Hand-over after visiting a pipe fabricator that makes railings, manifolds and short branches. They mark, cut and grind saddles by hand and want a benchtop two-axis pipe end profiler: it turns a short pipe and moves a cutting torch along it under program control. They grind the weld bevels afterwards and are content to go on doing so.

**Work**
- Pipe from 25 mm outside diameter to NPS 12 (324 mm outside, 304 mm inside), up to 450 mm long and 45 kg.
- Cuts anywhere from the free end to 100 mm from the workholding's face.
- Endless turning, about 0.2 to 3 rpm, with 30 N m for lopsided work.
- Torch feed of 1,500 mm/min and 150 N; its lead is stiff.
- Nozzle height over the pipe constant within 1 mm along the travel. Height and centring are set by hand, with 15 mm of centring each way.

**Must fit**
- Air plasma machine torch: 35 mm barrel, 254 mm long, 60 A. The cutting current returns through the turning pipe.
- Some buyers will add an oxy-fuel torch later, so gas controls belong on the machine: oxygen at 6 bar, fuel gas at 1 bar.
- 115 V mains, 100 W.

**Place**
- Indoors, among sparks, spatter and grinding dust, with gloved operators.
- Bench 600 mm deep. Full movement within 1,600 mm of length and 850 mm of height, under their extraction hood; leads not counted in the length.
- At most 105 kg, lifted by a shop hoist. It may be fixed to the bench.
- After a stop or a power cut the torch must stay off until the operator starts it.

**Business**
Forty a year. Middle price: it must undercut large pipe machines but is bought to last. We are a small machine builder with our own machining, sawing and fitting; foundries, forges, sheet shops, moulders, gear cutters, grinders, platers, board assemblers and the usual component dealers are all within reach.

# The design

**What a 45 kg pipe does to a bench machine**

The pipe weighs 441 N and its middle lies 225 mm ahead of the chuck. The 30 N m covers a full load whose weight is 68 mm off centre (441 × 0.068).

**1. Turn the pipe, slide the torch.** The brief asks for these two motions, and they keep the leads simple: no cable crosses the rotating joint.

**2. The whole arm slides through a fixed drive box.** A fixed rail with a carriage would always reach over the full 450 mm pipe and block a hoist sling. My arm draws in until its outermost knob is 131 mm from the chuck's face, which leaves 319 mm of pipe open from above. Travel is 381 mm, and the torch covers 80 to 461 mm from the face.

**3. A solid spindle and a bought 220 mm three-jaw chuck.** A hollow spindle for this range would need a bore over 324 mm, and 450 mm pipes need no pass-through. Small pipe is gripped outside, the largest inside. At 304 mm the jaws stand 42 mm outside the body, with 31 mm still in their slots.

**Carrying the load without carrying the current**

**4. Spindle and bearings.** The C45 spindle is 50 mm across, with 40 mm seats. The worst section is the front keyseat: pipe and chuck give about 175 N m there, over 5,360 mm³, or 33 MPa. Even tripled for notches that is 100 MPa, against about 200 that machined C45 stands in endless turning under load. Two sealed flange units sit 376 mm apart. The pipe alone puts 441 × 835 / 376 = 980 N on the front one; chuck, backplate and spindle bring it to about 1.4 kN, against a static rating of about 23 kN. The units sit on 12 mm milled bulkheads, dowelled to base and top, because the 6 mm outer plates are no bearing seats.

**5. A return path for 60 A.** A clamp on the pipe would wind up its lead. A copper ring on the spindle's tail runs on a sprung copper-graphite brush instead. Phenolic laminate pads and bushes insulate the bearing units, and the motor mount and brush block are laminate too, so the current has no short way through balls or gear teeth. Laminate won't stand hard clamping: the pilots carry the load, and the bearing bolts get only 9 N m over their lock nuts' running torque.

**6. Chuck drive.** A 24 V gearmotor of 30 rpm and 10 N m drives 18:144 teeth of module 1.5. That gives 3.75 rpm without load. The gearmotor's rating makes 80 N m before losses; its current limit of 2.1 A holds the chuck to about 65, against 30 needed. A bush beside the pinion takes much of the side load off the gearbox.

**Keeping the nozzle level over 381 mm**

**7. An all-steel arm.** A 44 × 8 mm bar is screwed to a hard V guide, with a rack behind. An aluminium bar would grow about 0.2 mm more than the guide over 915 mm and 20 K, and bow the arm. Fully out, the torch is 690 mm ahead of the front wheels. The rack rod, clamps and torch, 2.6 kg together, bend the arm by 25.5 × 690³ / (3 × 206,000 × 119,000) = 0.11 mm. With the arm's own weight, wheels, frame and posts I estimate 0.7 to 0.8 mm of droop over the travel. Three of the four V-wheels sit on eccentric bushes, which take out play and tilt the arm against the droop.

**8. Arm drive.** A 21-tooth pinion of module 1 on a 30 rpm worm gearmotor moves the arm at π × 21 × 30 = 1,980 mm/min without load. Its 1.8 N m gives 171 N before losses, for 150 N needed: little spare, and to be tested. Rubber buffers meet the box's end walls, which rest against the drive frame, so the frame takes a 280 N stall.

**9. Torch head.** Neither height nor centring changes during a cut, so both are set by hand. A 25 mm rack rod gives 155 mm of height, from a 25 mm pipe to NPS 12. A keyway stops it turning, a lever locks it, and a pad holds it while the lever is open. The pad's spring, of 2 mm wire with 3.5 working turns, presses with 91 × 2.2 = 200 N. With friction of 0.15 on both sides of the rod that is 2 × 0.15 × 200 = 60 N against 25.5 N of weight, to be tested. A spring of 98 N would give only 29 N, which is too thin over a hand; the price is a knob that turns more stiffly. A 14 mm square cross rod gives 20 mm of centring each way. It is square so that the torch stays upright while its screw is slack.

**Spatter, mains and gas on one cabinet**

**10. Cabinet.** Aluminium plates, 6 mm thick, are screwed to steel angles and left bare where they touch them, so that every plate is earthed. The pipe puts 441 × 0.396 = 175 N m about the front of the rails, and chuck and arm hang out there too. I don't trust the machine's weight against that; the rails have four 11 mm bench holes.

**11. Controls and leads.** Mains parts sit low on the near wall, 24 V controls high. The latching stop cuts the motor supply and drops a hold-in relay ahead of the torch outputs; only the start button pulls it in again. The arm motor's harness unplugs at the top plate. The torch lead runs behind the cabinet in a clip. Two identical brass blocks carry the gas: cutting oxygen passes to a solenoid valve, preheat oxygen and fuel gas pass hand needle valves.

**Making forty a year**

- Plates, rails, covers and panels: laser-cut, bent where needed. Inside bend radii equal the sheet's thickness, and no tooling is bought.
- Backplate and spindle gear: sand-cast iron, because solid discs would mostly become chips. Seats that must run true are turned in one chucking.
- Bulkheads, drive frame, arm motor mount and torch-head blocks: milled, with related seats in one set-up.
- Spindle, posts, bushes and ring: turned. Pinions and gear: hobbed.
- Arm guide: cut from plate sold hard, then ground, as quenching would bow it.
- Laminate: machined, because a burnt edge conducts.
- Bought: chuck, bearing units, V-wheels, gearmotors, torch, valves, switches, transformer, terminal.

**Assembly and service**

1. Bolt the bearing units to the bulkheads; fit these, the two lower long angles and the rails to the base.
2. Fit mains parts and chuck motor, slide in the spindle up to its circlip, lock it, key on the gear.
3. Close the ends. Wire the near wall on the bench and fit it; fit the top, plug in the leads, and close the far wall last. That wall is also the way in to the leads for service; the chuck drive comes out at the rear.
4. Fit chuck, backplate and rotary ground.
5. Build the drive on its posts, feed in the arm from the chuck end, then screw on its rear buffer and fit its motor.
6. Fit the torch, level the arm with the eccentrics, set the rack's backlash, fit the cover. Then screw the relay box, which triggers the plasma source, to the top plate.

**Check against the brief**

The model that follows still lacks the two added gas valves, which hold up its release.

- Pipe range: met, from 25 mm to NPS 12. At NPS 12 the raised nozzle clears a pipe of nominal size by 9.5 mm, for a cutting gap of 4 mm, which leaves 5.5 mm for the arm's droop and an oversize pipe. Posts 5 mm shorter would leave only 0.5 mm; this end is to be tested.
- 45 kg, 450 mm: met in spindle and bearings, only when bolted down; the jaws' grip on a full load is to be tested.
- Cut zone: met, 80 to 461 mm.
- Chuck torque: met, about 65 N m at the motor's current limit. While the arm pushes with 150 N, the shared limit leaves the chuck 1.5 A, or 65 × 1.5 / 2.1 = 46 N m, against 30.
- Chuck speed: endless, 3.75 rpm without load; loaded speed and smooth running at 0.2 rpm to be tested.
- Feed and force: 1,980 mm/min without load, 171 N before losses; to be tested together.
- Nozzle height within 1 mm: to be tested.
- Hand centring: met, 20 mm each way.
- Torch fit: met, a split clamp bored 35 mm for the 35 mm barrel. Current return and insulation: to be tested at 60 A.
- Gas controls: provided; tightness at 6 and 1 bar to be tested.
- Mains: 115 V met. With both motors at their own current limits 100 W would not be met: they would draw 3.2 × 24 = 77 W, and three gas valves of 5 W and the brake's 6 W would bring that to 98 W, before the boards and the transformer's losses. So the control board holds the two motors to 2.1 A together, or 50 W, where the brief's loads take about 2.1 × 30 / 65 + 1.1 × 150 / 280 = 1.6 A. That makes 50 + 15 + 6 = 71 W and leaves 29 W for boards and losses; the total at the plug is to be tested.
- Bench depth: met at rest, about 500 mm over the torch lead and the terminal's cord; how far the lead bows out as the arm draws in is to be tested.
- Length: met, 1,384 mm swept. Height: met, 753 mm with the rod up.
- Mass: met by estimate, 91 kg. Each end plate has a lifting lug for the hoist; balance to be tested.
- Torch off after a stop or power cut: provided for plasma, to be tested. Not met for oxy-fuel, whose flame burns on behind the hand valves: each gas block needs a normally closed solenoid valve in its supply hose, fixed to the cabinet and fed by the hold-in relay, whose torch rail must grow from 0.3 to 0.7 A. The start button would then let gas out unlit through hand valves left open, so these must be shut first; safe relighting has to be worked out, and with it the valves' places, hoses and leads.
- Spatter, dust and gloves: close slots, sealed bearings and spaced controls; to be tested.
- Program control: board, encoders and terminal provided; the control program isn't in the model, and both axes together are to be tested on saddles.
- Life: not shown; wear of brush, bushes, V-wheels and gearmotors has to be worked out for the hours a year that the fabricator must tell us.
- Price: not costed; before release it needs quotes for forty a year, set against the price of large pipe machines.

Without a brake, lopsided work could turn when power goes, and catch a hand. So the gearmotor has a small spring-applied brake at its motor's rear end that grips when its supply is cut and holds the 65 N m that the motor can lift. Ahead of the 100:1 gearbox and the 8:1 gears that takes 65 / 800 = 0.08 N m; the brake has 0.1 N m. The control board opens it only while the motor holds the chuck. Its grip is to be tested with lopsided work.

Trade-offs I accept: there are no limit switches; both axes count from where they stand at power-up or reset. The torch doesn't tilt, so bevels stay handwork. One point I don't accept yet: a 25 mm pipe passes the nozzle at only π × 25 × 3.75 = 295 mm/min, slow for plasma. Cuts at lower current must show whether the fabricator can use the edge; if not, the chuck needs a faster drive.

design.py (build123d, millimetres) builds the pieces and their assembly, and ends with product, the parts list, where each made piece names the folder of its shop programs. Its other words: bodies: what moves as one, the first standing still; joins: how the copies of a body hold; joints: a tree, each at 0 in the pose drawn; stops: copies that meet at the end of a range; couples: gears, screws, belts and cables; cables: drawn only; order: each copy with the way it comes from, and how far; show: about six seconds of the product at work; stands: false if it is held, hung or bolted down; mounted: what a wall, door or bench holds; prop: only held or worked on; carries: the load of its use; yearly: how many are made in a year; spec: the ratings, loads, sizes and flows of such a product; drives: what moves each axis; tools: tool points with their payload; tolerances: datums, sizes and fits that matter, by piece. Part 1 of 4:

FILE: design.py
"""Benchtop two-axis pipe end profiler: a chuck turns the pipe while an arm slides a plasma torch along it."""

import math
from typing import NamedTuple

from build123d import *


PX, NX, PY, NY, PZ, NZ = (1, 0, 0), (-1, 0, 0), (0, 1, 0), (0, -1, 0), (0, 0, 1), (0, 0, -1)
LOW = (Align.CENTER, Align.CENTER, Align.MIN)
HIGH = (Align.CENTER, Align.CENTER, Align.MAX)
PITCH = {3: 0.5, 4: 0.7, 5: 0.8, 6: 1, 8: 1.25, 10: 1.5, 12: 1.75}
CLEARANCE = {3: 3.4, 4: 4.5, 5: 5.5, 6: 6.6, 8: 9, 10: 11, 12: 13.5}
G18 = 9.728  # pipe thread 1/8, ISO 7: Rp in the ports, R on the fittings; ISO 228, G, on the needle valves and in their ports
G18_PITCH = 0.907
DRILL_POINT = 0.3  # height of a drill's point, in diameters


class Holes(NamedTuple):
    """Equal holes that begin at the points `at` and run along `way`."""

    kind: str
    d: float
    depth: float
    way: tuple
    at: list
    blind: bool = False
    sink: float = 0  # diameter of the countersink or lead-in
    fine: float = 0  # pitch, if it is not the coarse one

    @property
    def pitch(self):
        return self.fine or PITCH[self.d]

    @property
    def core(self):
        return round((self.d - self.pitch) * 20) / 20 if self.kind == "tap" else self.d

    @property
    def drilled(self):
        return self.depth + 2.5 * self.pitch if self.kind == "tap" and self.blind else self.depth


def grid(xs, ys):
    return [(x, y) for x in xs for y in ys]


def both(size):
    return (-size, size)


def level(z, points):
    return [(x, y, z) for x, y in points]


def circle(diameter, count, start=0):
    turns = [math.radians(start + 360 * k / count) for k in range(count)]
    return [(diameter / 2 * math.cos(a), diameter / 2 * math.sin(a)) for a in turns]


def about(centre, points):
    return [(centre[0] + x, centre[1] + y) for x, y in points]


def from_datum(datum, points):
    return [(x - datum[0], y - datum[1]) for x, y in points]


def channel(width, ends, back):
    """Corners of the middle line of a U in sheet, from the heights of its free ends and of its back."""
    return [(-width / 2, ends), (-width / 2, back), (width / 2, back), (width / 2, ends)]


# ---- Cabinet: its front face is x = 0
CAB_L = 540
CAB_W = 330  # square in section
PLATE = 6
EDGE = 20  # screws from the edges
RAIL_L = 510
RAIL_H = 50
RAIL_T = 4
RAIL_BEND = 4  # inside radius
RAIL_INNER = 95  # from the centre line
RAIL_WEB = 133  # from the centre line
RAIL_OUTER = 193.5  # from the centre line
RAIL_SECTION = [(RAIL_INNER, RAIL_H - RAIL_T / 2), *grid([RAIL_WEB + RAIL_T / 2], (RAIL_H - RAIL_T / 2, RAIL_T / 2)), (RAIL_OUTER, RAIL_T / 2)]
INNER_L = CAB_L - 2 * PLATE
INNER_W = CAB_W - 2 * PLATE
MID_X = CAB_L / 2
MID_Z = RAIL_H + CAB_W / 2
FLOOR_Z = RAIL_H + PLATE
TOP_Z = RAIL_H + CAB_W
WALL_Y = -CAB_W / 2
INSIDE_Y = -INNER_W / 2
ROW = CAB_W / 2 - EDGE
LONG_STATIONS = (-250, -83, 83, 250)
END_STATIONS = (-110, 0, 110)
SIDE_STATIONS = both(56)
ANGLE_LEG = 25
ANGLE_T = 6
SHORT_ANGLE_L = 246
UPPER_SCREWS = grid(LONG_STATIONS, [ROW])
LOWER_SCREWS = grid(LONG_STATIONS, [-ROW]) + grid(both(MID_X - EDGE), SIDE_STATIONS)
SIDE_SCREWS = UPPER_SCREWS + LOWER_SCREWS
END_SCREWS = grid(END_STATIONS, both(ROW)) + grid(both(ROW), END_STATIONS)
DECK_SCREWS = grid(LONG_STATIONS, both(ROW)) + grid(both(MID_X - EDGE), [0])
RAIL_BOLT_X = (50, RAIL_L / 2, RAIL_L - 50)
RAIL_BOLT_Y = 110
BENCH_BOLTS = grid(both(RAIL_L / 2 - 25), [178])
BENCH_HOLE = 11
LUG_W = 48
LUG_H = 84
LUG_T = 8
LUG_EYE = 26
LUG_FOOT = 15
LUG_AT = (-141, 144)
LONG_ANGLE_TAPS = [
    Holes("tap", 6, ANGLE_T, PZ, [(x, EDGE - PLATE, 0) for x in LONG_STATIONS]),
    Holes("tap", 6, ANGLE_T, PY, [(x, 0, EDGE - PLATE) for x in LONG_STATIONS]),
]
SHORT_ANGLE_TAPS = [
    Holes("tap", 6, ANGLE_T, PZ, [(x, EDGE - PLATE, 0) for x in END_STATIONS]),
    Holes("tap", 6, ANGLE_T, PY, [(x, 0, EDGE - PLATE) for x in (0, *SIDE_STATIONS)]),
]

# ---- Chuck axis
AXIS_Z = 235
CHUCK_TURN = 15
CHUCK_D = 220
CHUCK_L = 75
CHUCK_X = -171  # its face
CHUCK_BORE = 65
RECESS_D = 170
RECESS_DEPTH = 5
CHUCK_BOLTS = circle(194, 3, 30)
JAW_W = 28
JAW_L = 73
JAW_ROOT = 22
JAW_STEPS = ((18, 48), (45, 39), (73, 30))  # length from the nose, height
KEY_PINION_D = 30
KEY_PINION_L = 30
KEY_PINION_Z = 52
KEY_SQUARE = 12
PIPE_D = 73  # NPS 2 1/2, schedule 40
PIPE_WALL = 5.2
PIPE_L = 165
WORK_D = (25, 304)  # the smallest pipe is gripped outside, the largest inside
WORK_L = 450
WORK_KG = 45
JAW_RANGE = ((WORK_D[0] - PIPE_D) / 2, (WORK_D[1] - PIPE_D) / 2 - JAW_L)
BACKPLATE_X = CHUCK_X + CHUCK_L
BACKPLATE_T = 10
HUB_D = 80
HUB_L = 61
SPIGOT_H = 4
SPINDLE_D = 50
SEAT_D = 40
SEAT_PLAY = 0.06  # off the shaft
NOSE_SEAT_L = HUB_L + SPIGOT_H - 1  # ends short of the spigot, so that the end disc's screws draw the hub on to the shoulder
SPINDLE_X = BACKPLATE_X + HUB_L - NOSE_SEAT_L
SPINDLE_L = 678
END_DISC_D = 55
END_DISC_T = 12
DISC_SCREWS = grid([0], both(10))
KEY_W = 12  # DIN 6885 for a shaft of 40
KEY_H = 8
KEY_SHAFT_DEPTH = 5
KEY_HUB_DEPTH = 3.3

# ---- Spindle bearings
BULKHEAD_X = (76, 452)
BULKHEAD_W = 200
BULKHEAD_T = 12
BULKHEAD_BORE = 116
MOTOR_WAY = 64
BULKHEAD_SCREW_Y = (-80, 0, 80)
BULKHEAD_DOWEL_Y = both(40)
BULKHEAD_MID = [x + BULKHEAD_T / 2 - MID_X for x in BULKHEAD_X]
UNIT_D = 165  # piloted flange unit UCFC 210
UNIT_FLANGE = 14
UNIT_HUB_D = 106
UNIT_HUB_H = 28
UNIT_SPIGOT_D = 110
UNIT_SPIGOT_L = 12
UNIT_HOLE = 16
UNIT_MID = 10
UNIT_SEAT = 90
UNIT_OUTER_W = 24
UNIT_RIM = 62.5
UNIT_INNER_L = 51.6
UNIT_SHORT = 19
UNIT_BOLTS = circle(138, 4, 45)
GRUB_Z = UNIT_MID - UNIT_SHORT + UNIT_INNER_L - 9
GRUB_L = 10
GRUB_TAPS = [Holes("tap", 10, 8, (-x, -y, 0), [(x * UNIT_RIM / 2, y * UNIT_RIM / 2, GRUB_Z)]) for x, y in circle(2, 3, 30)[:2]]
PAD_T = 3
PAD_SLEEVE_L = 11
INSULATOR_D = 15.7
INSULATOR_BORE = 12.3
INSULATOR_L = 13
INSULATOR_COLLAR = 25
CIRCLIP_T = 2  # DIN 471 50 x 2: the spindle stops with it on the front bearing
CIRCLIP_LUG = 6.9
CIRCLIP_BACK = 5.1
CIRCLIP_GAP = 6.3
CIRCLIP_GROOVE_D = 47
CIRCLIP_GROOVE_W = 2.15
CIRCLIP_SEAT_Z = BULKHEAD_X[0] - PAD_T - (UNIT_MID - UNIT_SHORT + UNIT_INNER_L) - SPINDLE_X

# ---- Chuck drive
GEAR_MODULE = 1.5
GEAR_TEETH = 144  # 8:1 after the gearmotor's 100:1
PINION_TEETH = 18
BACKLASH = 0.06
CENTRES_SPARE = 0.1  # for the play of the two spigots
GEAR_CENTRES = GEAR_MODULE * (GEAR_TEETH + PINION_TEETH) / 2 + CENTRES_SPARE
GEAR_X = 483
GEAR_W = 14
GEAR_HUB_D = 70
GEAR_L = 32
PINION_Z = 5  # from the gearbox's face
PINION_HUB_D = 20
PINION_HUB_L = 33
PINION_L = 49
JOURNAL_PLAY = 0.04  # off the shaft
CHUCK_BUSH_D = 26
CHUCK_BUSH_L = 15
CHUCK_BUSH_FLANGE = (32, 3)  # diameter, thickness
TAIL_SEAT_Z = GEAR_X - SPINDLE_X
SPINDLE_KEYS = ((32, 50), (TAIL_SEAT_Z + 18, 28))  # middle from the spindle's nose, length
MOTOR_Z = AXIS_Z - GEAR_CENTRES
GEARBOX_D = 56
GEARBOX_L = 61.5
MOTOR_D = 52
MOTOR_L = 92
BRAKE_D = 46  # between the motor and its encoder
BRAKE_L = 20
ENCODER_D = 46
ENCODER_L = 18
MOTOR_SHAFT = 12
MOTOR_SHAFT_L = 32
MOTOR_BOSS = 32
MOTOR_BOLTS = circle(44, 4, 45)
MOUNT_D = 96
MOUNT_T = 10  # under every screw, and the length of the steel sleeves that bear the screws' force
MOUNT_SPIGOT_L = 20
MOUNT_NOSE_D = 32
MOUNT_L = 34
MOUNT_COUNTERBORE = 11
MOUNT_BOLTS = circle(78, 4, 45)
MOUNT_FACE_Z = MOUNT_SPIGOT_L + MOUNT_T
SLEEVE = {5: (5.3, 8), 6: (6.4, 10)}  # bore and seat, by screw
SLEEVE_PRESS = 0.04  # interference
MOTOR_X = BULKHEAD_X[1] + BULKHEAD_T - MOUNT_SPIGOT_L
PINION_SCREW_Z = (10.5, 16.5)  # from the gearbox's face
BULKHEAD_LOW = FLOOR_Z - AXIS_Z
BULKHEAD_HIGH = TOP_Z - PLATE - AXIS_Z
BULKHEAD_FACE_HOLES = [
    Holes("drill", CLEARANCE[12], BULKHEAD_T, NZ, level(BULKHEAD_T, UNIT_BOLTS)),
    Holes("tap", 6, BULKHEAD_T, NZ, level(BULKHEAD_T, about((0, -GEAR_CENTRES), MOUNT_BOLTS))),
]
BULKHEAD_EDGE_HOLES = [
    Holes(kind, d, depth, way, level(BULKHEAD_T / 2, grid(places, [edge])), blind=True, sink=sink)
    for kind, d, depth, places, sink in (("tap", 6, 16, BULKHEAD_SCREW_Y, 0), ("ream", 5, 12, BULKHEAD_DOWEL_Y, 5.8))
    for way, edge in ((PY, BULKHEAD_LOW), (NY, BULKHEAD_HIGH))
]
SPINDLE_TAPS = Holes("tap", 8, 16, PZ, level(0, DISC_SCREWS), blind=True, sink=8.6)
BACKPLATE_HOLES = Holes("drill", CLEARANCE[12], BACKPLATE_T, PZ, level(0, CHUCK_BOLTS))
CHUCK_TAPS = Holes("tap", 12, 24, NZ, level(CHUCK_L, CHUCK_BOLTS), blind=True)
GEAR_TAP = Holes("tap", 8, (GEAR_HUB_D - SEAT_D) / 2, NX, [(GEAR_HUB_D / 2, 0, 24)])
GEAR_WINDOWS = Holes("drill", 25, GEAR_W, PZ, level(0, circle(140, 6, 30)))
PINION_TAP = Holes("tap", 4, 6, NX, [(PINION_HUB_D / 2, 0, z - PINION_Z) for z in PINION_SCREW_Z])
MOUNT_HOLES = [
    Holes("ream", SLEEVE[5][1], MOUNT_T, PZ, level(0, MOTOR_BOLTS)),
    Holes("ream", SLEEVE[6][1], MOUNT_T, NZ, level(MOUNT_FACE_Z, MOUNT_BOLTS)),
    Holes("drill", CLEARANCE[4], 21, PX, [(-MOTOR_WAY / 2, 0, z) for z in PINION_SCREW_Z]),  # lead to the pinion's set screws
]
GEARBOX_TAPS = Holes("tap", 5, 10, NZ, level(0, MOTOR_BOLTS), blind=True)

# ---- Rotary ground on the spindle's tail
RING_X = 543
RING_D = 70
RING_COLLAR_D = 60
RING_COLLAR_L = 12
RING_L = 34
BRUSH_D = 16
BRUSH_L = 22
SPRING_D = 15
SPRING_WIRE = 1.2
SPRING_FITTED = 18
SPRING_FREE = 28
INSULATING_BLOCK_L = 96
INSULATING_BLOCK_W = 30
INSULATING_BLOCK_T = 12
BLOCK_SCREWS = grid(both(37), [0])
BRUSH_HOLDER_W = 50
BRUSH_HOLDER_H = 56
BRUSH_HOLDER_T = 28
BRUSH_HOLDER_SCREWS = grid(both(17), [0])
BRUSH_GAP = 3
BRUSH_HOLDER_Z = AXIS_Z - RING_D / 2 - BRUSH_GAP - BRUSH_HOLDER_H / 2
BLOCK_COUNTERBORE = 10
BLOCK_COUNTERBORE_DEPTH = 7
GROUND_LUG_AT = (15, -19)
RING_TAPS = [Holes("tap", 6, 11, (-x, -y, 0), [(x * RING_COLLAR_D / 2, y * RING_COLLAR_D / 2, RING_COLLAR_L / 2)]) for x, y in ((1, 0), (0, 1))]
BLOCK_HOLES = [
    Holes("drill", CLEARANCE[6], INSULATING_BLOCK_T, PZ, level(0, BLOCK_SCREWS)),
    Holes("drill", CLEARANCE[5], INSULATING_BLOCK_T, PZ, level(0, BRUSH_HOLDER_SCREWS)),
]
BRUSH_HOLDER_HOLES = [
    Holes(
        "drill", BRUSH_D + 0.2, BRUSH_L + SPRING_FITTED - BRUSH_GAP - 0.35, NY, [(0, BRUSH_HOLDER_H / 2, BRUSH_HOLDER_T / 2)], blind=True, sink=17.2,
    ),
    Holes("drill", 5, 20, PY, [(0, -BRUSH_HOLDER_H / 2, BRUSH_HOLDER_T / 2)]),
    Holes("tap", 5, 13, PZ, level(0, BRUSH_HOLDER_SCREWS), blind=True),
    Holes("tap", 8, 16, NZ, level(BRUSH_HOLDER_T, [GROUND_LUG_AT]), blind=True),
]

# ---- Arm
ARM_X = -294  # its nose
ARM_L = 915
ARM_Z = 508
ARM_BACK_Y = -60
ARM_RANGE = (-301, 80)  # out and in: 381 of travel
BAR_H = 44
BAR_T = 8
GUIDE_T = 6  # its edges are Vs of 90 degrees
GUIDE_APEX = 26.5  # from the centre line
GUIDE_LAND = 1
GUIDE_TAPER_L = 20  # leads its tail in between the wheels
GUIDE_Y = ARM_BACK_Y - GUIDE_T / 2
ARM_FIRST_SCREW = 28
ARM_PITCH = 105
RACK_SCREWS = [ARM_FIRST_SCREW + ARM_PITCH * k for k in (1, 2, 3, 4, 6)]
TAIL_SCREWS = [ARM_FIRST_SCREW + ARM_PITCH * k for k in (7, 8)]  # from behind; their black tips end below the bar's face
RACK_DOWELS = (80, ARM_FIRST_SCREW + ARM_PITCH * 5)
NOSE_DOWEL = 11
RACK_MODULE = 1
RACK_PITCH = math.pi * RACK_MODULE
RACK_L = 203 * RACK_PITCH  # both ends lie in the middle of a gap, so that the pinion rolls on and off
RACK_MESH = 102 * RACK_PITCH
RACK_W = 10
RACK_H = 15
RACK_TIP = -9
ARM_PINION_TEETH = 21
ARM_PINION_X = 86
ARM_PINION_HUB_D = 16
ARM_PINION_HUB_L = 17
ARM_PINION_L = 26
ARM_PINION_FROM = 3  # from the gearbox's face
ARM_PINION_SCREW_Z = 7  # from the gearbox's face
ARM_PINION_Z = ARM_Z + RACK_TIP + RACK_MODULE - RACK_MODULE * ARM_PINION_TEETH / 2
RACK_FROM = ARM_PINION_X - ARM_X - RACK_MESH
BAR_HOLES = [
    Holes("drill", CLEARANCE[5], BAR_T, NZ, level(BAR_T, grid([ARM_FIRST_SCREW, *RACK_SCREWS], [0]))),
    Holes("tap", 5, BAR_T, NZ, level(BAR_T, grid(TAIL_SCREWS, [0]))),
]
GUIDE_HOLES = [
    Holes("drill", CLEARANCE[5], GUIDE_T, NZ, level(GUIDE_T, grid([ARM_FIRST_SCREW, *RACK_SCREWS, *TAIL_SCREWS], [0]))),
    Holes("ream", 5, GUIDE_T, PZ, level(0, grid([NOSE_DOWEL, *RACK_DOWELS], [0])), sink=5.8),
]
RACK_HOLES = [
    Holes("tap", 5, RACK_W, NZ, [(x - RACK_FROM, 0, RACK_W) for x in RACK_SCREWS]),
    Holes("ream", 5, RACK_W, NZ, [(x - RACK_FROM, 0, RACK_W) for x in RACK_DOWELS], sink=5.8),
]

# ---- Drive box
BOX_L = 178
BOX_W = 120
BOX_H = 127
BOX_AT = (116, -20)
SHEET = 1.5
POST_D = 19
POST_H = 63
POSTS = grid((66, 159), (-62, 3))
POST_SPIGOT_D = 9
POST_SPIGOT_L = 2
POST_PLAY = 0.04  # off the spigot
POST_WASHER = (6.4, 17, 3)  # DIN 7349; it bridges the spigot's seat
POST_SEATS = [  # two posts on a diagonal locate the drive box, the other two have room
    ("ream", POST_SPIGOT_D, POSTS[::3]), ("drill", POST_SPIGOT_D + 0.5, POSTS[1:3]),
]
BOX_Z = TOP_Z + POST_H
BOX_INNER_W = BOX_W - 2 * SHEET
DECK_Z = BOX_Z + PLATE
COVER_SECTION = channel(BOX_W - SHEET, 0, BOX_H - SHEET / 2)
END_WALL_T = 8
END_WALL_H = 119
END_WALL_SCREWS = both(35)
COVER_PLAY = 0.5  # each side of an end wall's top, where the cover's bends are stiff
COVER_SCREW_Z = 457
SLOT_GAP = 1.5  # round the arm
FRAME_L = BOX_L - 2 * END_WALL_T  # the end walls lie against its ends, so that it takes the buffers' force
FRAME_H = 114
FRAME_T = 10
FRAME_BACK_Y = -34
FRAME_SCREWS = (-72, -24, 24, 72)
FRAME_DOWELS = both(48)
BUFFER_D = 16  # one on the arm's back at each end of its travel, where it meets an end wall
BUFFER_L = 11
BUFFERS = [
    (BOX_AT[0] + side * (BOX_L + BUFFER_D) / 2 - end - ARM_X, RACK_TIP + RACK_H + SLOT_GAP + BUFFER_D / 2)
    for side, end in zip(both(1), reversed(ARM_RANGE))
]
BUFFER_TAPS = Holes("tap", 6, GUIDE_T, PZ, level(0, BUFFERS))

# ---- Arm wheels and arm drive
WHEEL_D = 31  # V-wheel size 2
WHEEL_W = 11
WHEEL_BORE = 10
WHEEL_RING = 15
WHEEL_GROOVE_R = 12
WHEELBASE = 116
LOWER_WHEELS = grid(both(WHEELBASE / 2), [-GUIDE_APEX - WHEEL_GROOVE_R])
UPPER_WHEELS = grid(both(WHEELBASE / 2), [GUIDE_APEX + WHEEL_GROOVE_R])
FIXED_WHEELS, SET_WHEELS = LOWER_WHEELS[:1], LOWER_WHEELS[1:] + UPPER_WHEELS  # the arm is levelled about the lower front wheel
BUSH_AF = 14  # across flats
BUSH_BORE = 6.1
WHEEL_PLAY = 0.02  # off the bush
ECCENTRICITY = 0.6  # levels the arm and takes its play out
WHEEL_WASHER = (6.4, 14, 3)
BUSH_HEX_L = FRAME_BACK_Y - FRAME_T - GUIDE_Y - WHEEL_W / 2
BUSH_SPIGOT_L = WHEEL_W - 0.5
WHEEL_SCREWS = FIXED_WHEELS + about((ECCENTRICITY, 0), SET_WHEELS)
WORM_L = 58  # right-angle gearmotor
WORM_W = 40
WORM_H = 33
WORM_END = 18
WORM_SHAFT = 8
WORM_SHAFT_L = 15
WORM_MOTOR_D = 31.5
WORM_MOTOR_L = 52
WORM_ENCODER_L = 14
WORM_BOSS = 13
WORM_BOLTS = grid((-13, 35), both(15))
WORM_PLATE_L = 62
WORM_PLATE_H = 74
WORM_PLATE_T = 4
WORM_NOSE_D = 25
WORM_MOUNT_L = 19.5
WORM_SLOT = 1  # travel that sets the backlash
ARM_BUSH_D = 20
ARM_BUSH_L = 10
WORM_PLATE_BOLTS = grid((-10, 32), both(28))
WORM_AT = (ARM_PINION_X - BOX_AT[0], ARM_PINION_Z - ARM_Z)
PINION_WAY = WORM_NOSE_D + 2
HARNESS_AT = (140, 24)
HARNESS_BUSH = 16
HARNESS_DEPTH = 14
HARNESS_INSERT = 10
HARNESS_PLUG_L = 36
GROMMET_HOLE = 20  # the motor's plug passes it
GROMMET_BORE = 5
GLAND_PITCH = 1.5
FRAME_MID_Y = FRAME_BACK_Y - FRAME_T / 2 - BOX_AT[1]
END_WALL_MID = both((BOX_L - END_WALL_T) / 2)
FLOOR_HOLES = [
    *[Holes(kind, d, PLATE, NZ, level(PLATE, from_datum(BOX_AT, places)), sink=13.44) for kind, d, places in POST_SEATS],  # for ISO 10642 M6
    Holes("ream", 5, PLATE, NZ, level(PLATE, grid(FRAME_DOWELS, [FRAME_MID_Y])), sink=5.8),
    Holes("drill", CLEARANCE[5], PLATE, NZ, level(PLATE, grid(FRAME_SCREWS, [FRAME_MID_Y]))),
    Holes("drill", CLEARANCE[4], PLATE, NZ, level(PLATE, grid(END_WALL_MID, END_WALL_SCREWS))),
]
FRAME_FACE_HOLES = [
    Holes("drill", 9, FRAME_T, NZ, level(FRAME_T, about(WORM_AT, WORM_BOLTS))),  # room for the gearmotor's screw heads
    Holes("tap", 6, FRAME_T, NZ, level(FRAME_T, WHEEL_SCREWS)),
    Holes("tap", 4, FRAME_T, NZ, level(FRAME_T, about(WORM_AT, WORM_PLATE_BOLTS))),
]
POST_TAPS = [Holes("tap", 6, 18, way, [(0, 0, z)], blind=True, sink=6.6) for z, way in ((POST_H + POST_SPIGOT_L, NZ), (-POST_SPIGOT_L, PZ))]
WORM_TAPS = Holes("tap", 4, 6, NZ, level(0, WORM_BOLTS), blind=True)
ARM_PINION_TAP = Holes("tap", 4, 6, NX, [(ARM_PINION_HUB_D / 2, 0, ARM_PINION_SCREW_Z - ARM_PINION_FROM)])
WORM_MOUNT_HOLES = [
    Holes("ream", ARM_BUSH_D, WORM_MOUNT_L, PZ, [(0, 0, 0)]),
    Holes("drill", CLEARANCE[4], WORM_PLATE_T, PZ, level(0, WORM_BOLTS)),
]
WORM_MOUNT_ACCESS = Holes("drill", CLEARANCE[4], 4, NY, [(0, WORM_NOSE_D / 2, ARM_PINION_SCREW_Z)])  # leads to the pinion's set screw
FRAME_EDGE_HOLES = [
    Holes(kind, 5, 12, PY, level(FRAME_T / 2, grid(places, [DECK_Z - ARM_Z])), blind=True, sink=sink)
    for kind, places, sink in (("tap", FRAME_SCREWS, 0), ("ream", FRAME_DOWELS, 5.8))
]
END_WALL_TAPS = [
    Holes("tap", 4, 12, PY, level(END_WALL_T / 2, grid(END_WALL_SCREWS, [0])), blind=True),
    *[Holes("tap", 4, 8, (-s, 0, 0), [(s * BOX_INNER_W / 2, COVER_SCREW_Z - DECK_Z, END_WALL_T / 2)], blind=True) for s in both(1)],
]

# ---- Torch head
NOSE_L = 18
NOSE_W = 36
NOSE_BELOW = 46
NOSE_ABOVE = 29
TONGUE_L = 44
TONGUE_H = 30
TONGUE_FILLET = 5.5
ROD_D = 25
ROD_PLAY = 0.05  # off the rod
ROD_Y = -70
ROD_Z = 317
ROD_L = 305
HEIGHT_RANGE = (-24, 131)  # down and up: the nozzle clears a pipe of NPS 12
HOLDER_L = 38
HOLDER_NEAR = 20
HOLDER_FAR = 31
HOLDER_BELOW = 33
HOLDER_ABOVE = 35
EAR_L = 14  # the holder's ear is screwed to the nose block's near face
EAR_T = 6
EAR_BELOW = 14
EAR_ABOVE = 11
EAR_SCREWS = grid([7], (-7, 4))  # from the holder's back and the knob's axis
EAR_Y = ARM_BACK_Y - NOSE_W / 2 - ROD_Y
KNOB_Z = 499
ROD_X = ARM_X - NOSE_L - HOLDER_L / 2
ROD_FLAT = 11
ROD_TEETH = (38, 220)  # they face away from the operator
HEIGHT_PINION_TEETH = 17
HEIGHT_PINION_Y = ROD_FLAT - RACK_MODULE + RACK_MODULE * HEIGHT_PINION_TEETH / 2
JOURNAL_D = 10
HEIGHT_PINION_W = 19.6
HEIGHT_PINION_TAIL = 18.5
HEIGHT_PINION_STEM = 42
KNOB_FLAT_L = 20
POCKET_D = 20
PINION_BUSH_L = 9
PINION_BUSH_PRESS = 0.05  # interference
KNOB_D = 50
KNOB_L = 29
KNOB_HUB_D = 20
KNOB_GAP = 2
LOCK_Z = 24
LOCK_TURN = -20  # degrees
LOCK_STUD = 12
LEVER_L = 38
DOG_Z = -20  # keeps the rod from turning and ends its travel
DOG_D = 4
DOG_L = 3.5
DRAG_Z = 20  # a pad, sprung with 200 N, holds the torch up while the lever is open
DRAG_D = 10
DRAG_BORE = 10.2
DRAG_BACK = 18  # from the rod's axis
DRAG_SPRING_D = 9.6
DRAG_WIRE = 2
DRAG_FITTED = 13
DRAG_FREE = 15.2
DRAG_POCKET = DRAG_BACK + DRAG_FITTED - HOLDER_L / 2 - DRILL_POINT * (DRAG_BORE - DRAG_SPRING_D)
KEYWAY_W = 4.1
KEYWAY_DEPTH = 4
KEYWAY_ENDS = [KNOB_Z + DOG_Z - ROD_Z - lift for lift in reversed(HEIGHT_RANGE)]
HOLDER_SCREWS = grid([23], (-25, 27))
HOLDER_COUNTERBORE = 10
HOLDER_COUNTERBORE_DEPTH = 8

# ---- Cross rod and torch clamp
CLAMP_W = 32
CLAMP_BELOW = 14
CLAMP_ABOVE = 28
CROSS_Z = 306
CLAMP_SCREW_Z = 325
CROSS_W = 14  # square, so that the torch stays upright while the thumb screw is slack
CROSS_PLAY = 0.05  # off the rod
CROSS_L = 90
CROSS_LEAD = 3.5
CROSS_PILOT = 14.4  # drilled before the square is broached
CROSS_FLAT = 5.5  # floor of the thumb screw's groove
CROSS_GROOVE_W = 6
CROSS_SEAT_D = 12
CROSS_SEAT_L = 12
CROSS_SLOT = 1.5  # depth of the slot that clocks the rod in the torch clamp
CROSS_PRESS = 0.04  # interference
CENTRING = 20  # travel each way
TORCH_D = 35
TORCH_L = 254
STANDOFF = 4  # nozzle above the pipe
LEAD_D = 20
LEAD_BOSS_L = 40
TORCH_Z = AXIS_Z + PIPE_D / 2 + STANDOFF
COLLAR_D = 46
COLLAR_BELOW = 12
COLLAR_ABOVE = 19
COLLAR_TAIL = 33
COLLAR_EAR = 37
COLLAR_LUG_W = 18
COLLAR_TAIL_W = 24
COLLAR_FILLET = 5.5
SLIT = 2
PINCH_Y = 30
THUMB_STUD = 12
CROSS_ROOT_Y = CROSS_SLOT - COLLAR_TAIL
CROSS_FLAT_MID = CROSS_ROOT_Y - ROD_Y
CROSS_FLAT_L = 2 * CENTRING + 5
NOSE_FACE_HOLES = [
    Holes("tap", 5, NOSE_W / 2, PY, [(ARM_FIRST_SCREW, 0, 0)]),
    Holes("ream", 5, NOSE_W / 2, PY, [(NOSE_DOWEL, 0, 0)], sink=5.8),
    Holes("tap", 5, 13, PY, [(x - NOSE_L, -NOSE_W / 2, KNOB_Z + z - ARM_Z) for x, z in EAR_SCREWS], blind=True),
]
NOSE_END_HOLES = [
    Holes("tap", 5, 12, PX, [(-NOSE_L, ROD_Y + y - ARM_BACK_Y, KNOB_Z + z - ARM_Z) for y, z in HOLDER_SCREWS], blind=True),
    Holes("drill", DRAG_BORE, DRAG_POCKET, PX, [(-NOSE_L, ROD_Y - ARM_BACK_Y, KNOB_Z + DRAG_Z - ARM_Z)], blind=True, sink=DRAG_BORE + 0.8),
]
HOLDER_BORE = Holes("ream", ROD_D, HOLDER_BELOW + HOLDER_ABOVE, NZ, [(0, 0, HOLDER_ABOVE)])
HOLDER_KNOB_SIDE = [
    Holes("ream", JOURNAL_D, PINION_BUSH_L, PX, [(HOLDER_L / 2 - PINION_BUSH_L, HEIGHT_PINION_Y, 0)]),
    Holes("drill", CLEARANCE[5], HOLDER_L, PX, [(-HOLDER_L / 2, y, z) for y, z in HOLDER_SCREWS]),
]
HOLDER_CROSS_HOLES = [
    Holes("tap", 6, 9, PY, [(0, -HOLDER_NEAR, LOCK_Z)]),
    Holes("tap", 6, 8, NX, [(HOLDER_L / 2, 0, DOG_Z)]),
    Holes("drill", DRAG_BORE, 8, NX, [(HOLDER_L / 2, 0, DRAG_Z)], sink=DRAG_BORE + 0.8),
    Holes("drill", CLEARANCE[5], EAR_T, PY, [(HOLDER_L / 2 + x, EAR_Y - EAR_T, z) for x, z in EAR_SCREWS]),
]
KNOB_TAP = Holes("tap", 5, 7, NX, [(KNOB_HUB_D / 2, 0, 7)])
ROD_TAP = Holes("tap", 5, ROD_FLAT + ROD_D / 2, NY, [(0, ROD_FLAT, CLAMP_SCREW_Z - ROD_Z)])
CLAMP_PILOT = Holes("drill", CROSS_PILOT, CLAMP_W, NY, [(0, CLAMP_W / 2, 0)], sink=CROSS_PILOT + 1)
CLAMP_HOLES = [
    Holes("drill", CLEARANCE[5], 5, PY, [(0, -CLAMP_W / 2, CLAMP_SCREW_Z - CROSS_Z)]),
    Holes("tap", 5, 12, NX, [(CLAMP_W / 2, 0, 0)]),
]
COLLAR_MID = (COLLAR_ABOVE - COLLAR_BELOW) / 2
COLLAR_SEAT = Holes("ream", CROSS_SEAT_D, CROSS_SEAT_L + 6, PY, [(0, -COLLAR_TAIL, 0)], sink=CROSS_SEAT_D + 0.8 + 2 * CROSS_SLOT)
COLLAR_HOLES = [
    Holes("drill", CLEARANCE[5], (COLLAR_LUG_W - SLIT) / 2, PX, [(-COLLAR_LUG_W / 2, PINCH_Y, COLLAR_MID)], blind=True),
    Holes("tap", 5, (COLLAR_LUG_W - SLIT) / 2, NX, [(COLLAR_LUG_W / 2, PINCH_Y, COLLAR_MID)]),
]

# ---- Control wall: places as (x, z)
START_AT, STOP_AT, JOG_AT = grid((138, 185, 232), [329])
RESET_AT, SPEED_AT, SOCKET_AT = grid((138, 185, 232), [283])
CORD_AT, LAMP_AT, POWER_AT, BREAKER_AT = grid((66, 99, 128, 155), [105])
CONTROL_BUSHES = {
    START_AT: 22, STOP_AT: 22, JOG_AT: 12, RESET_AT: 12, SPEED_AT: 8, SOCKET_AT: 22, CORD_AT: 16, LAMP_AT: 12, POWER_AT: 12, BREAKER_AT: 12,
}
BUSH_PITCH = {8: 0.75, 12: 1, 16: 1.5, 22: 1.5}  # by thread size
BUSH_PLAY = 0.3  # on the holes in the wall
PANEL_NUT = {8: (11, 2.5), 12: (15, 2.5), 16: (19, 3), 22: (26, 5)}  # across flats, height
BUSH_L = 12
BUTTON_TRAVEL = 4
RESET_TRAVEL = 1
PLUG_L = 46
GLAND_H = 21
TOGGLE_TILT = 8  # degrees
PLUG_THREAD = 16
PLUG_PITCH = 0.75
POT_SHAFT = 6
POT_FLAT = 1.5
BUTTON_DEPTH = 42
RESET_DEPTH = 22
LAMP_DEPTH = 32
SOCKET_DEPTH = 18
SWITCH_DEPTH = 26
POT_DEPTH = 12
DIAL_D = 52
DIAL_TICKS = 11
DIAL_SWEEP = 300  # degrees
TICK_FROM = 20.5
TICK_TO = 24.5
TICK_W = 0.15
TICK_DEPTH = 0.3
JOG_PLATE_W = 22
JOG_PLATE_H = 62
OUTLET_SCREW = (LONG_STATIONS[1], ROW)
OUTLET_OFFSET = (-7, 7)
OUTLET_W = 28
OUTLET_H = 10
CONTACT_PLUG_H = 22
CONTACT_PINS = ((-14, 0), (-14, 14), (0, 14))
FILTER_AT = (114.5, 150)
FILTER_SCREWS = grid(both(33.5), [0])
EARTH_AT = (120, 194)
EARTH_SPOT_D = 14  # spot face for an earth lug, masked against the powder coat
EARTH_SPOT_DEPTH = 0.3
EARTH_LUG_T = 0.8

# ---- Boards, on a panel inside the control wall
PANEL_SCREWS = grid((179, 240), (181, 248)) + grid((167, 223, 279), [131])
PANEL_L = 196
PANEL_H = 134
PANEL_T = 2
PANEL_AT = (257, 190)
BOARD_T = 1.6
BOARD_HOLE = 3.2
SPACER_D = 4.2
SPACER_L = 10
CONTROL_BOARD = (120, 100)
CONTROL_BOARD_AT = (225, 200)
CONTROL_BOARD_SCREWS = grid(both(55), both(45))
MOTOR_BOARD = (56, 46)
MOTOR_BOARDS_AT = ((322, 172), (322, 226))
MOTOR_BOARD_SCREWS = grid(both(23), both(18))
CONTROL_PLUGS = {  # keyed headers, from the board's middle
    "supply": (38, -41), "chuck encoder": (-14, -42), "arm encoder": (-36, -42), "chuck bridge": (-52, -24), "arm bridge": (-52, 22),
    "stop": (52, 4), "solenoid": (52, 26), "contact": (41, 42), "buttons": (14, 42), "speed": (-12, 42), "terminal": (-34, 42),
}
MOTOR_PLUGS = {"bridge": (21, 0), "motor": (-21, 0)}
SPACERS_AT = about(CONTROL_BOARD_AT, CONTROL_BOARD_SCREWS) + [p for at in MOTOR_BOARDS_AT for p in about(at, MOTOR_BOARD_SCREWS)]
SPACER_HOLES = Holes("drill", SPACER_D, PANEL_T, NZ, level(PANEL_T, from_datum(PANEL_AT, SPACERS_AT)))

# ---- Handheld terminal
TERMINAL_W = 86
TERMINAL_H = 150
TERMINAL_T = 28
TERMINAL_X = 422
TERMINAL_LEAN = 18  # degrees
KEY_PITCH = 13
TERMINAL_DISPLAY = (68, 28, 122)  # width, height, middle
TERMINAL_STRIP = (76, 12, 95)
TERMINAL_KEYS = (66, 60, 52)

# ---- Mains parts on the base plate: places as (x, y)
TRANSFORMER_AT = (192, 50)
TRANSFORMER_SCREWS = grid(both(32), both(40))
STRIP_AT = (150, -35)
STRIP_SCREWS = grid(both(5), [0])
STRIP_PITCH = 10
SUPPRESSOR_AT = (120, 15)
SUPPRESSOR_SCREWS = grid(both(20), [0])
RECTIFIER_AT = (245, -55)
RECTIFIER_W = 28.5
RECTIFIER_T = 10
RECTIFIER_SHELL = 1.5
RECTIFIER_TABS = 17
RECTIFIER_H = 22
FILTER_SIZE = (54, 40, 22)
FILTER_TABS_H = 8
SUPPRESSOR_SIZE = (30, 20, 24)
STRIP_W = 19
WINDING_W = 72
FRAME_EARTH_AT = (180, -86)
BASE_SCREWS = [*about(TRANSFORMER_AT, TRANSFORMER_SCREWS), *about(SUPPRESSOR_AT, SUPPRESSOR_SCREWS), RECTIFIER_AT, FRAME_EARTH_AT]
BASE_HOLES = [
    Holes("ream", 5, PLATE, NZ, level(PLATE, grid(BULKHEAD_MID, BULKHEAD_DOWEL_Y)), sink=5.8),
    Holes("tap", 4, PLATE, NZ, level(PLATE, from_datum((MID_X, 0), BASE_SCREWS))),
    Holes("tap", 3, PLATE, NZ, level(PLATE, from_datum((MID_X, 0), about(STRIP_AT, STRIP_SCREWS)))),
]
REAR_TAPS = Holes("tap", 6, PLATE, NZ, level(PLATE, about((0, BRUSH_HOLDER_Z - MID_Z), BLOCK_SCREWS)))

# ---- Gas set for an oxy-fuel torch; z is measured out from the wall
OXYGEN_AT = (48, 328)
FUEL_AT = (84, 345)
COIL_LEAD_AT = (64, 255)
MANIFOLD_W = 28
MANIFOLD_H = 34
MANIFOLD_T = 40
MANIFOLD_SCREWS = grid(both(9.5), [-9])
GAS_SET_SCREWS = about(OXYGEN_AT, [(-x, -y) for x, y in MANIFOLD_SCREWS]) + about(FUEL_AT, MANIFOLD_SCREWS)  # the oxygen block stands on its head
GALLERY_Z = 13  # joins the top and the bottom port, ahead of the needle
OUTLET_Z = 22  # the side port, behind the needle
PORT_DEPTH = 9.5  # leaves the 7.4 of full thread that ISO 7-1 asks
PORT_THREAD = 6.5  # an R1/8 fitting, wrench tight
GAS_WAY = 4
CHAMBER_D = 7
CHAMBER_Z = 17
BONNET_AF = 14
BONNET_H = 3
BONNET_SEAL = (10, 1)  # O-ring under its hexagon: bore and cord
BONNET_GROOVE = (12.4, 0.75)  # diameter and depth
NEEDLE_D = 5
NEEDLE_PITCH = 0.5
NEEDLE_TURNS = 3  # from shut to open
NEEDLE_TIP_D = 1.5
NEEDLE_CONE = 3.5
NEEDLE_COLLAR = (6.5, 1.5)  # diameter and height; it meets the bonnet, so that the needle can't be screwed out
NEEDLE_KNOB_D = 18
NEEDLE_KNOB_Z = 5  # over the block
NEEDLE_KNOB_H = 6
SEAT_Z = CHAMBER_Z - DRILL_POINT * (CHAMBER_D - GAS_WAY)
NEEDLE_TIP_Z = SEAT_Z - NEEDLE_CONE * (GAS_WAY - NEEDLE_TIP_D) / (NEEDLE_D - NEEDLE_TIP_D) + NEEDLE_TURNS * NEEDLE_PITCH - MANIFOLD_T
BOTTOM_PORT, TOP_PORT = level(GALLERY_Z, grid([0], both(MANIFOLD_H / 2)))
SIDE_PORT = (MANIFOLD_W / 2, 0, OUTLET_Z)
VALVE_PORT = (0, 0, MANIFOLD_T)
SOLENOID_L = 72
STEM_L = 78
ELBOW_REACH = 22
NIPPLE_L = 41
ELBOW_L = 9
FUEL_OUTLET_L = 64
PREHEAT_OUTLET_L = 16
HOSE_THREAD = 14.3  # 9/16-18
MANIFOLD_HOLES = [
    *[
        Holes("tap", G18, PORT_DEPTH, way, [at], blind=True, fine=G18_PITCH)
        for at, way in ((BOTTOM_PORT, PY), (TOP_PORT, NY), (SIDE_PORT, NX), (VALVE_PORT, NZ))
    ],
    Holes("drill", GAS_WAY, MANIFOLD_H - PORT_DEPTH, PY, [BOTTOM_PORT]),
    Holes("drill", CHAMBER_D, MANIFOLD_T - CHAMBER_Z, NZ, [VALVE_PORT], blind=True),
    Holes("drill", GAS_WAY, MANIFOLD_T - GALLERY_Z + 1, NZ, [VALVE_PORT], blind=True),
    Holes("tap", 4, 8, PZ, level(0, MANIFOLD_SCREWS), blind=True),
]
WALL_TAP = Holes("tap", 12, PLATE, NZ, level(PLATE, from_datum((MID_X, MID_Z), [COIL_LEAD_AT])), fine=GLAND_PITCH)

# ---- Relay box on the top plate
RELAY_BOX_L = 160
RELAY_BOX_W = 56
RELAY_BOX_H = 52
RELAY_BOX_AT = (345, -92)
LID_FOOT = 16
CHASSIS_SECTION = channel(RELAY_BOX_W - SHEET, RELAY_BOX_H - SHEET - 0.5, SHEET / 2)
LID_TOES = grid(both(RELAY_BOX_L / 2 + LID_FOOT), [SHEET / 2])
LID_SECTION = [LID_TOES[0], *channel(RELAY_BOX_L - SHEET, SHEET / 2, RELAY_BOX_H - SHEET / 2), LID_TOES[1]]
LID_SCREWS = grid(both(RELAY_BOX_L / 2 + 9.5), [0])
TRIGGER_AT = (-40, 24)  # on its near wall
RELAY_GLAND_AT = (13, 24)
RELAY_AT = (58, 0)
RELAY_SIZE = (28, 28, 36)
RELAY_SCREWS = grid([0], both(19))
CONTACT_LEAD_AT = (222, -100)
MAINS_PLUG_AT = (-60, -300)
MAINS_PLUG_H = 22
TOP_HOLES = [
    *[Holes(kind, d, PLATE, NZ, level(PLATE, from_datum((MID_X, 0), places))) for kind, d, places in POST_SEATS],
    Holes("ream", 5, PLATE, PZ, level(0, grid(BULKHEAD_MID, BULKHEAD_DOWEL_Y)), sink=5.8),
    Holes("tap", 4, PLATE, NZ, level(PLATE, from_datum((MID_X, 0), about(RELAY_BOX_AT, LID_SCREWS + about(RELAY_AT, RELAY_SCREWS))))),
    Holes("tap", 12, PLATE, NZ, level(PLATE, from_datum((MID_X, 0), [CONTACT_LEAD_AT])), fine=GLAND_PITCH),
]
LEAD_CLIP_AT = (470, 320)  # holds the torch lead on the far wall
LEAD_CLIP_REACH = 18
FAR_TAP = Holes("tap", 6, PLATE, NZ, [(MID_X - LEAD_CLIP_AT[0], LEAD_CLIP_AT[1] - MID_Z, PLATE)])


# ---- Features that several pieces share
def seat(point, out, x=None):
    """A place whose z axis points along `out`."""
    return Plane(origin=point, z_dir=out, x_dir=x).location


def half_section(*corners):
    """The face through corners (radius, z), to be revolved about z."""
    return Face(Wire.make_polygon([(r, 0, z) for r, z in corners]))


def drill(*patterns):
    """Cuts hole patterns into the part being built. Threads stand at their major diameter."""
    for holes in patterns:
        r, core = holes.d / 2, holes.core / 2
        corners = [(0, 0), *([(holes.sink / 2, 0), (r, holes.sink / 2 - r)] if holes.sink else [(r, 0)]), (r, holes.depth)]
        if holes.drilled > holes.depth:
            corners += [(core, holes.depth), (core, holes.drilled)]
        corners.append((0, holes.drilled + (DRILL_POINT * holes.core if holes.blind else 0)))
        with Locations(*[seat(point, holes.way) for point in holes.at]):
            add(Solid.revolve(half_section(*corners), 360, Axis.Z), mode=Mode.SUBTRACT)


def pierce(diameter, points):
    """Round openings in the sketch being drawn."""
    with Locations(*points):
        Circle(diameter / 2, mode=Mode.SUBTRACT)


def hexagon(across_flats, z=0):
    return Face(Wire.make_polygon(level(z, circle(across_flats / math.cos(math.pi / 6), 6))))


def tip_radius(module, teeth):
    return module * (teeth + 2) / 2


def gear_outline(module, teeth):
    """Involute teeth of 20 degrees, one of them centred on x."""
    pressure, pitch_r = math.radians(20), module * teeth / 2
    base_r, root_r, tip_r = pitch_r * math.cos(pressure), pitch_r - 1.25 * module, pitch_r + module
    low_r = max(base_r, root_r)

    def flank(r, tooth, side):
        roll = math.acos(min(base_r / r, 1))
        half = (math.pi * module / 2 - BACKLASH) / (2 * pitch_r) + math.tan(pressure) - pressure - math.tan(roll) + roll
        turn = 2 * math.pi * tooth / teeth + side * half
        return Vector(r * math.cos(turn), r * math.sin(turn))

    edges = []
    for tooth in range(teeth):
        for side in both(1):
            edges.append(Edge.make_three_point_arc(*[flank(r, tooth, side) for r in (low_r, (low_r + tip_r) / 2, tip_r)]))
            if root_r < base_r:
                edges.append(Edge.make_line(flank(root_r, tooth, side), flank(base_r, tooth, side)))
        edges.append(Edge.make_three_point_arc(*[flank(tip_r, tooth, side) for side in (-1, 0, 1)]))
        edges.append(Edge.make_three_point_arc(flank(root_r, tooth, 1), flank(root_r, tooth + 0.5, 0), flank(root_r, tooth + 1, -1)))
    return Face(Wire(edges))


def rack_gaps(mesh, first, last):
    """Middles of a rack's gaps between first and last, one of them at `mesh`."""
    return [mesh + k * RACK_PITCH for k in range(math.ceil((first - mesh) / RACK_PITCH), math.floor((last - mesh) / RACK_PITCH) + 1)]


def rack_gap():
    """One gap of a rack whose pitch line is the x axis and whose teeth point to +y."""
    half, slope = (RACK_PITCH / 2 + BACKLASH) / 2, math.tan(math.radians(20))
    root, top = -1.25 * RACK_MODULE, 1.2 * RACK_MODULE
    return Face(Wire.make_polygon([(side * (half + slope * y), y) for side, y in ((-1, root), (1, root), (1, top), (-1, top))]))


def on_wall(*points):
    return from_datum((MID_X, MID_Z), points)


def on_deck(*points):
    return from_datum((MID_X, 0), points)


# ---- Cabinet: the plates are left bare where they lie on the angles, so that all of them are earthed
def make_front_plate():
    with BuildPart() as plate:
        with BuildSketch():
            Rectangle(CAB_W, CAB_W)
            pierce(CLEARANCE[6], END_SCREWS)
            pierce(CLEARANCE[10], [LUG_AT])
            pierce(SPINDLE_D + 4, [(0, AXIS_Z - MID_Z)])
        extrude(amount=PLATE)
    return plate.part


def make_rear_plate():
    with BuildPart() as plate:
        with BuildSketch():
            Rectangle(CAB_W, CAB_W)
            pierce(CLEARANCE[6], END_SCREWS)
            pierce(CLEARANCE[10], [LUG_AT])
            pierce(SEAT_D + 4, [(0, AXIS_Z - MID_Z)])
        extrude(amount=PLATE)
        drill(REAR_TAPS)
    return plate.part


def make_control_wall():
    with BuildPart() as plate:
        with BuildSketch():
            Rectangle(INNER_L, CAB_W)
            pierce(CLEARANCE[6], SIDE_SCREWS)
            for place, bush in CONTROL_BUSHES.items():
                pierce(bush + BUSH_PLAY, on_wall(place))
            pierce(CLEARANCE[4], on_wall(*PANEL_SCREWS, *about(FILTER_AT, FILTER_SCREWS), EARTH_AT))
            pierce(CLEARANCE[4], on_wall(*GAS_SET_SCREWS))
        extrude(amount=PLATE)
        drill(WALL_TAP)
        with Locations(*on_wall(EARTH_AT)):
            Cylinder(EARTH_SPOT_D / 2, EARTH_SPOT_DEPTH, align=LOW, mode=Mode.SUBTRACT)
    return plate.part


def make_far_wall():
    with BuildPart() as plate:
        with BuildSketch():
            Rectangle(INNER_L, CAB_W)
            pierce(CLEARANCE[6], SIDE_SCREWS)
        extrude(amount=PLATE)
        drill(FAR_TAP)
    return plate.part

def make_top_plate():
    with BuildPart() as plate:
        with BuildSketch():
            Rectangle(INNER_L, INNER_W)
            pierce(CLEARANCE[6], DECK_SCREWS + grid(BULKHEAD_MID, BULKHEAD_SCREW_Y))
            pierce(HARNESS_BUSH + BUSH_PLAY, on_deck(HARNESS_AT))
        extrude(amount=PLATE)
        drill(*TOP_HOLES)
    return plate.part


def make_base_plate():
    with BuildPart() as plate:
        with BuildSketch():
            Rectangle(INNER_L, INNER_W)
            pierce(CLEARANCE[6], DECK_SCREWS + grid(BULKHEAD_MID, BULKHEAD_SCREW_Y))
            pierce(CLEARANCE[8], on_deck(*grid(RAIL_BOLT_X, both(RAIL_BOLT_Y))))
        extrude(amount=PLATE)
        drill(*BASE_HOLES)
        with Locations(*level(PLATE, on_deck(FRAME_EARTH_AT))):
            Cylinder(EARTH_SPOT_D / 2, EARTH_SPOT_DEPTH, align=HIGH, mode=Mode.SUBTRACT)
    return plate.part


def corner_angle(length, taps):
    with BuildPart() as angle:
        with BuildSketch(Plane.YZ):
            Rectangle(ANGLE_LEG, ANGLE_T, align=Align.MIN)
            Rectangle(ANGLE_T, ANGLE_LEG, align=Align.MIN)
        extrude(amount=length / 2, both=True)
        drill(*taps)
    return angle.part


def make_long_angle():
    return corner_angle(INNER_L - 2, LONG_ANGLE_TAPS)


def make_short_angle():
    return corner_angle(SHORT_ANGLE_L, SHORT_ANGLE_TAPS)


def make_foot_rail():
    with BuildPart() as rail:
        with BuildSketch(Plane.YZ):
            with BuildLine():
                FilletPolyline(RAIL_SECTION, radius=RAIL_BEND + RAIL_T / 2)
            trace(line_width=RAIL_T)
        extrude(amount=RAIL_L / 2, both=True)
        with Locations(*[(x - RAIL_L / 2, RAIL_BOLT_Y, RAIL_H) for x in RAIL_BOLT_X]):
            Hole(CLEARANCE[8] / 2)
        with Locations(*level(RAIL_T, BENCH_BOLTS)):
            Hole(BENCH_HOLE / 2)
    return rail.part


def make_lifting_lug():
    eye = LUG_H - LUG_FOOT - LUG_W / 2
    with BuildPart() as lug:
        with BuildSketch() as outline:
            with Locations((0, -LUG_FOOT)):
                Rectangle(LUG_W, LUG_FOOT + eye, align=(Align.CENTER, Align.MIN))
            fillet(outline.vertices().group_by(Axis.Y)[0], 2)
            with Locations((0, eye)):
                Circle(LUG_W / 2)
            pierce(LUG_EYE, [(0, eye)])
            pierce(CLEARANCE[10], [(0, 0)])
        extrude(amount=LUG_T)
    return lug.part


# ---- Chuck axis
def make_bulkhead():
    with BuildPart() as bulkhead:
        with BuildSketch():
            with Locations((0, BULKHEAD_LOW)):
                Rectangle(BULKHEAD_W, INNER_W, align=(Align.CENTER, Align.MIN))
            pierce(BULKHEAD_BORE, [(0, 0)])
            pierce(MOTOR_WAY, [(0, -GEAR_CENTRES)])
        extrude(amount=BULKHEAD_T)
        drill(*BULKHEAD_FACE_HOLES, *BULKHEAD_EDGE_HOLES)
    return bulkhead.part


def make_bearing_pad():  # centres the bearing unit in its bulkhead, and keeps the cutting current out of the balls
    with BuildPart() as pad:
        Cylinder(UNIT_D / 2 + 1, PAD_T, align=HIGH)
        Cylinder((BULKHEAD_BORE - SEAT_PLAY) / 2, PAD_SLEEVE_L, align=LOW)
        chamfer(pad.edges().sort_by(Axis.Z)[-1], 0.5)
        Hole(UNIT_SPIGOT_D / 2)
        with Locations(*UNIT_BOLTS):
            Hole(CLEARANCE[12] / 2)
    return pad.part


def make_insulating_bush():
    with BuildPart() as bush:
        Cylinder(INSULATOR_D / 2, INSULATOR_L, align=LOW)
        chamfer(bush.edges().sort_by(Axis.Z)[-1], 0.5)
        Cylinder(INSULATOR_COLLAR / 2, PAD_T, align=HIGH)
        Hole(INSULATOR_BORE / 2)
    return bush.part


def make_spindle():
    with BuildPart() as spindle:
        with Locations((0, 0, NOSE_SEAT_L)):
            Cylinder(SPINDLE_D / 2, TAIL_SEAT_Z - NOSE_SEAT_L, align=LOW)
        chamfer(spindle.edges().filter_by(GeomType.CIRCLE), 1)
        Cylinder((SEAT_D - SEAT_PLAY) / 2, SPINDLE_L, align=LOW)
        rims = spindle.edges().filter_by(GeomType.CIRCLE).sort_by(Axis.Z)
        chamfer([rims[0], rims[-1]], 1)
        with BuildSketch(Plane.XY.offset(CIRCLIP_SEAT_Z)):
            Circle(SPINDLE_D)
            Circle(CIRCLIP_GROOVE_D / 2, mode=Mode.SUBTRACT)
        extrude(amount=-CIRCLIP_GROOVE_W, mode=Mode.SUBTRACT)
        with BuildSketch(Plane.YZ.offset(SEAT_D / 2 - KEY_SHAFT_DEPTH)):
            for middle, length in SPINDLE_KEYS:
                with Locations((0, middle)):
                    SlotOverall(length, KEY_W, rotation=90)
        extrude(amount=KEY_H, mode=Mode.SUBTRACT)
        drill(SPINDLE_TAPS)
    return spindle.part


def make_backplate():
    with BuildPart() as plate:
        Cylinder(CHUCK_D / 2, BACKPLATE_T, align=LOW)
        chamfer(plate.edges().filter_by(GeomType.CIRCLE), 1)
        Cylinder(HUB_D / 2, HUB_L, align=LOW)
        Cylinder((RECESS_D - SEAT_PLAY) / 2, SPIGOT_H, align=HIGH)  # centres the chuck
        Hole(SEAT_D / 2)
        rims = plate.edges().filter_by(GeomType.CIRCLE).group_by(Axis.Z)
        chamfer(rims[0] + rims[-1], 1)
        with Locations((0, 0, -SPIGOT_H)):
            Box(SEAT_D / 2 + KEY_HUB_DEPTH, KEY_W, HUB_L + SPIGOT_H, align=(Align.MIN, Align.CENTER, Align.MIN), mode=Mode.SUBTRACT)
        drill(BACKPLATE_HOLES)
    return plate.part


def make_end_disc():
    with BuildPart() as disc:
        with BuildSketch():
            Circle(END_DISC_D / 2)
            pierce(CLEARANCE[8], DISC_SCREWS)
        extrude(amount=END_DISC_T)
    return disc.part


def make_spindle_gear():
    with BuildPart() as gear:
        extrude(gear_outline(GEAR_MODULE, GEAR_TEETH), amount=GEAR_W, dir=PZ)
        Cylinder(GEAR_HUB_D / 2, GEAR_L, align=LOW)
        Hole(SEAT_D / 2)
        ends = gear.faces().filter_by(Axis.Z).sort_by(Axis.Z)
        chamfer(ends[-1].edges() + ends[0].inner_wires().edges(), 1)
        Box(SEAT_D / 2 + KEY_HUB_DEPTH, KEY_W, GEAR_L, align=(Align.MIN, Align.CENTER, Align.MIN), mode=Mode.SUBTRACT)
        drill(GEAR_WINDOWS, GEAR_TAP)
    return gear.part


def hub_pinion(module, teeth, hub_d, hub_l, length, bore, tap):
    with BuildPart() as pinion:
        Cylinder((hub_d - JOURNAL_PLAY) / 2, length, align=LOW)  # runs in a bush, which takes over half of the teeth's side load off the gearbox
        extrude(Pos(0, 0, hub_l) * gear_outline(module, teeth), amount=length - hub_l, dir=PZ)
        Hole(bore / 2)
        chamfer(pinion.edges().group_by(Axis.Z)[0], 0.5)
        drill(tap)
    return pinion.part


def make_chuck_drive_pinion():
    return hub_pinion(GEAR_MODULE, PINION_TEETH, PINION_HUB_D, PINION_HUB_L, PINION_L, MOTOR_SHAFT, PINION_TAP)


def make_chuck_motor_mount():  # its spigot sets the gears' centres; of laminate, so that no cutting current crosses the teeth
    with BuildPart() as mount:
        Cylinder((MOTOR_WAY - SEAT_PLAY) / 2, MOUNT_SPIGOT_L, align=LOW)
        chamfer(mount.edges().sort_by(Axis.Z)[0], 1)
        with Locations((0, 0, MOUNT_SPIGOT_L)):
            Cylinder(MOUNT_D / 2, MOUNT_T, align=LOW)
        Cylinder(MOUNT_NOSE_D / 2, MOUNT_L, align=LOW)
        Hole(CHUCK_BUSH_D / 2)
        chamfer(mount.edges().group_by(Axis.Z)[-1], 0.5)
        Cylinder(MOTOR_BOSS / 2 + 0.2, 4.5, align=LOW, mode=Mode.SUBTRACT)  # loose: the bush lines the gearmotor up
        with Locations(*level(MOUNT_T, MOTOR_BOLTS)):
            Cylinder(MOUNT_COUNTERBORE / 2, MOUNT_L, align=LOW, mode=Mode.SUBTRACT)
        drill(*MOUNT_HOLES)
    return mount.part


def make_ground_ring():
    with BuildPart() as ring:
        with Locations((0, 0, RING_COLLAR_L)):
            Cylinder(RING_D / 2, RING_L - RING_COLLAR_L, align=LOW)
        Cylinder(RING_COLLAR_D / 2, RING_COLLAR_L, align=LOW)
        Hole(SEAT_D / 2)
        chamfer(ring.edges().group_by(Axis.Z)[0], 1)
        drill(*RING_TAPS)
    return ring.part
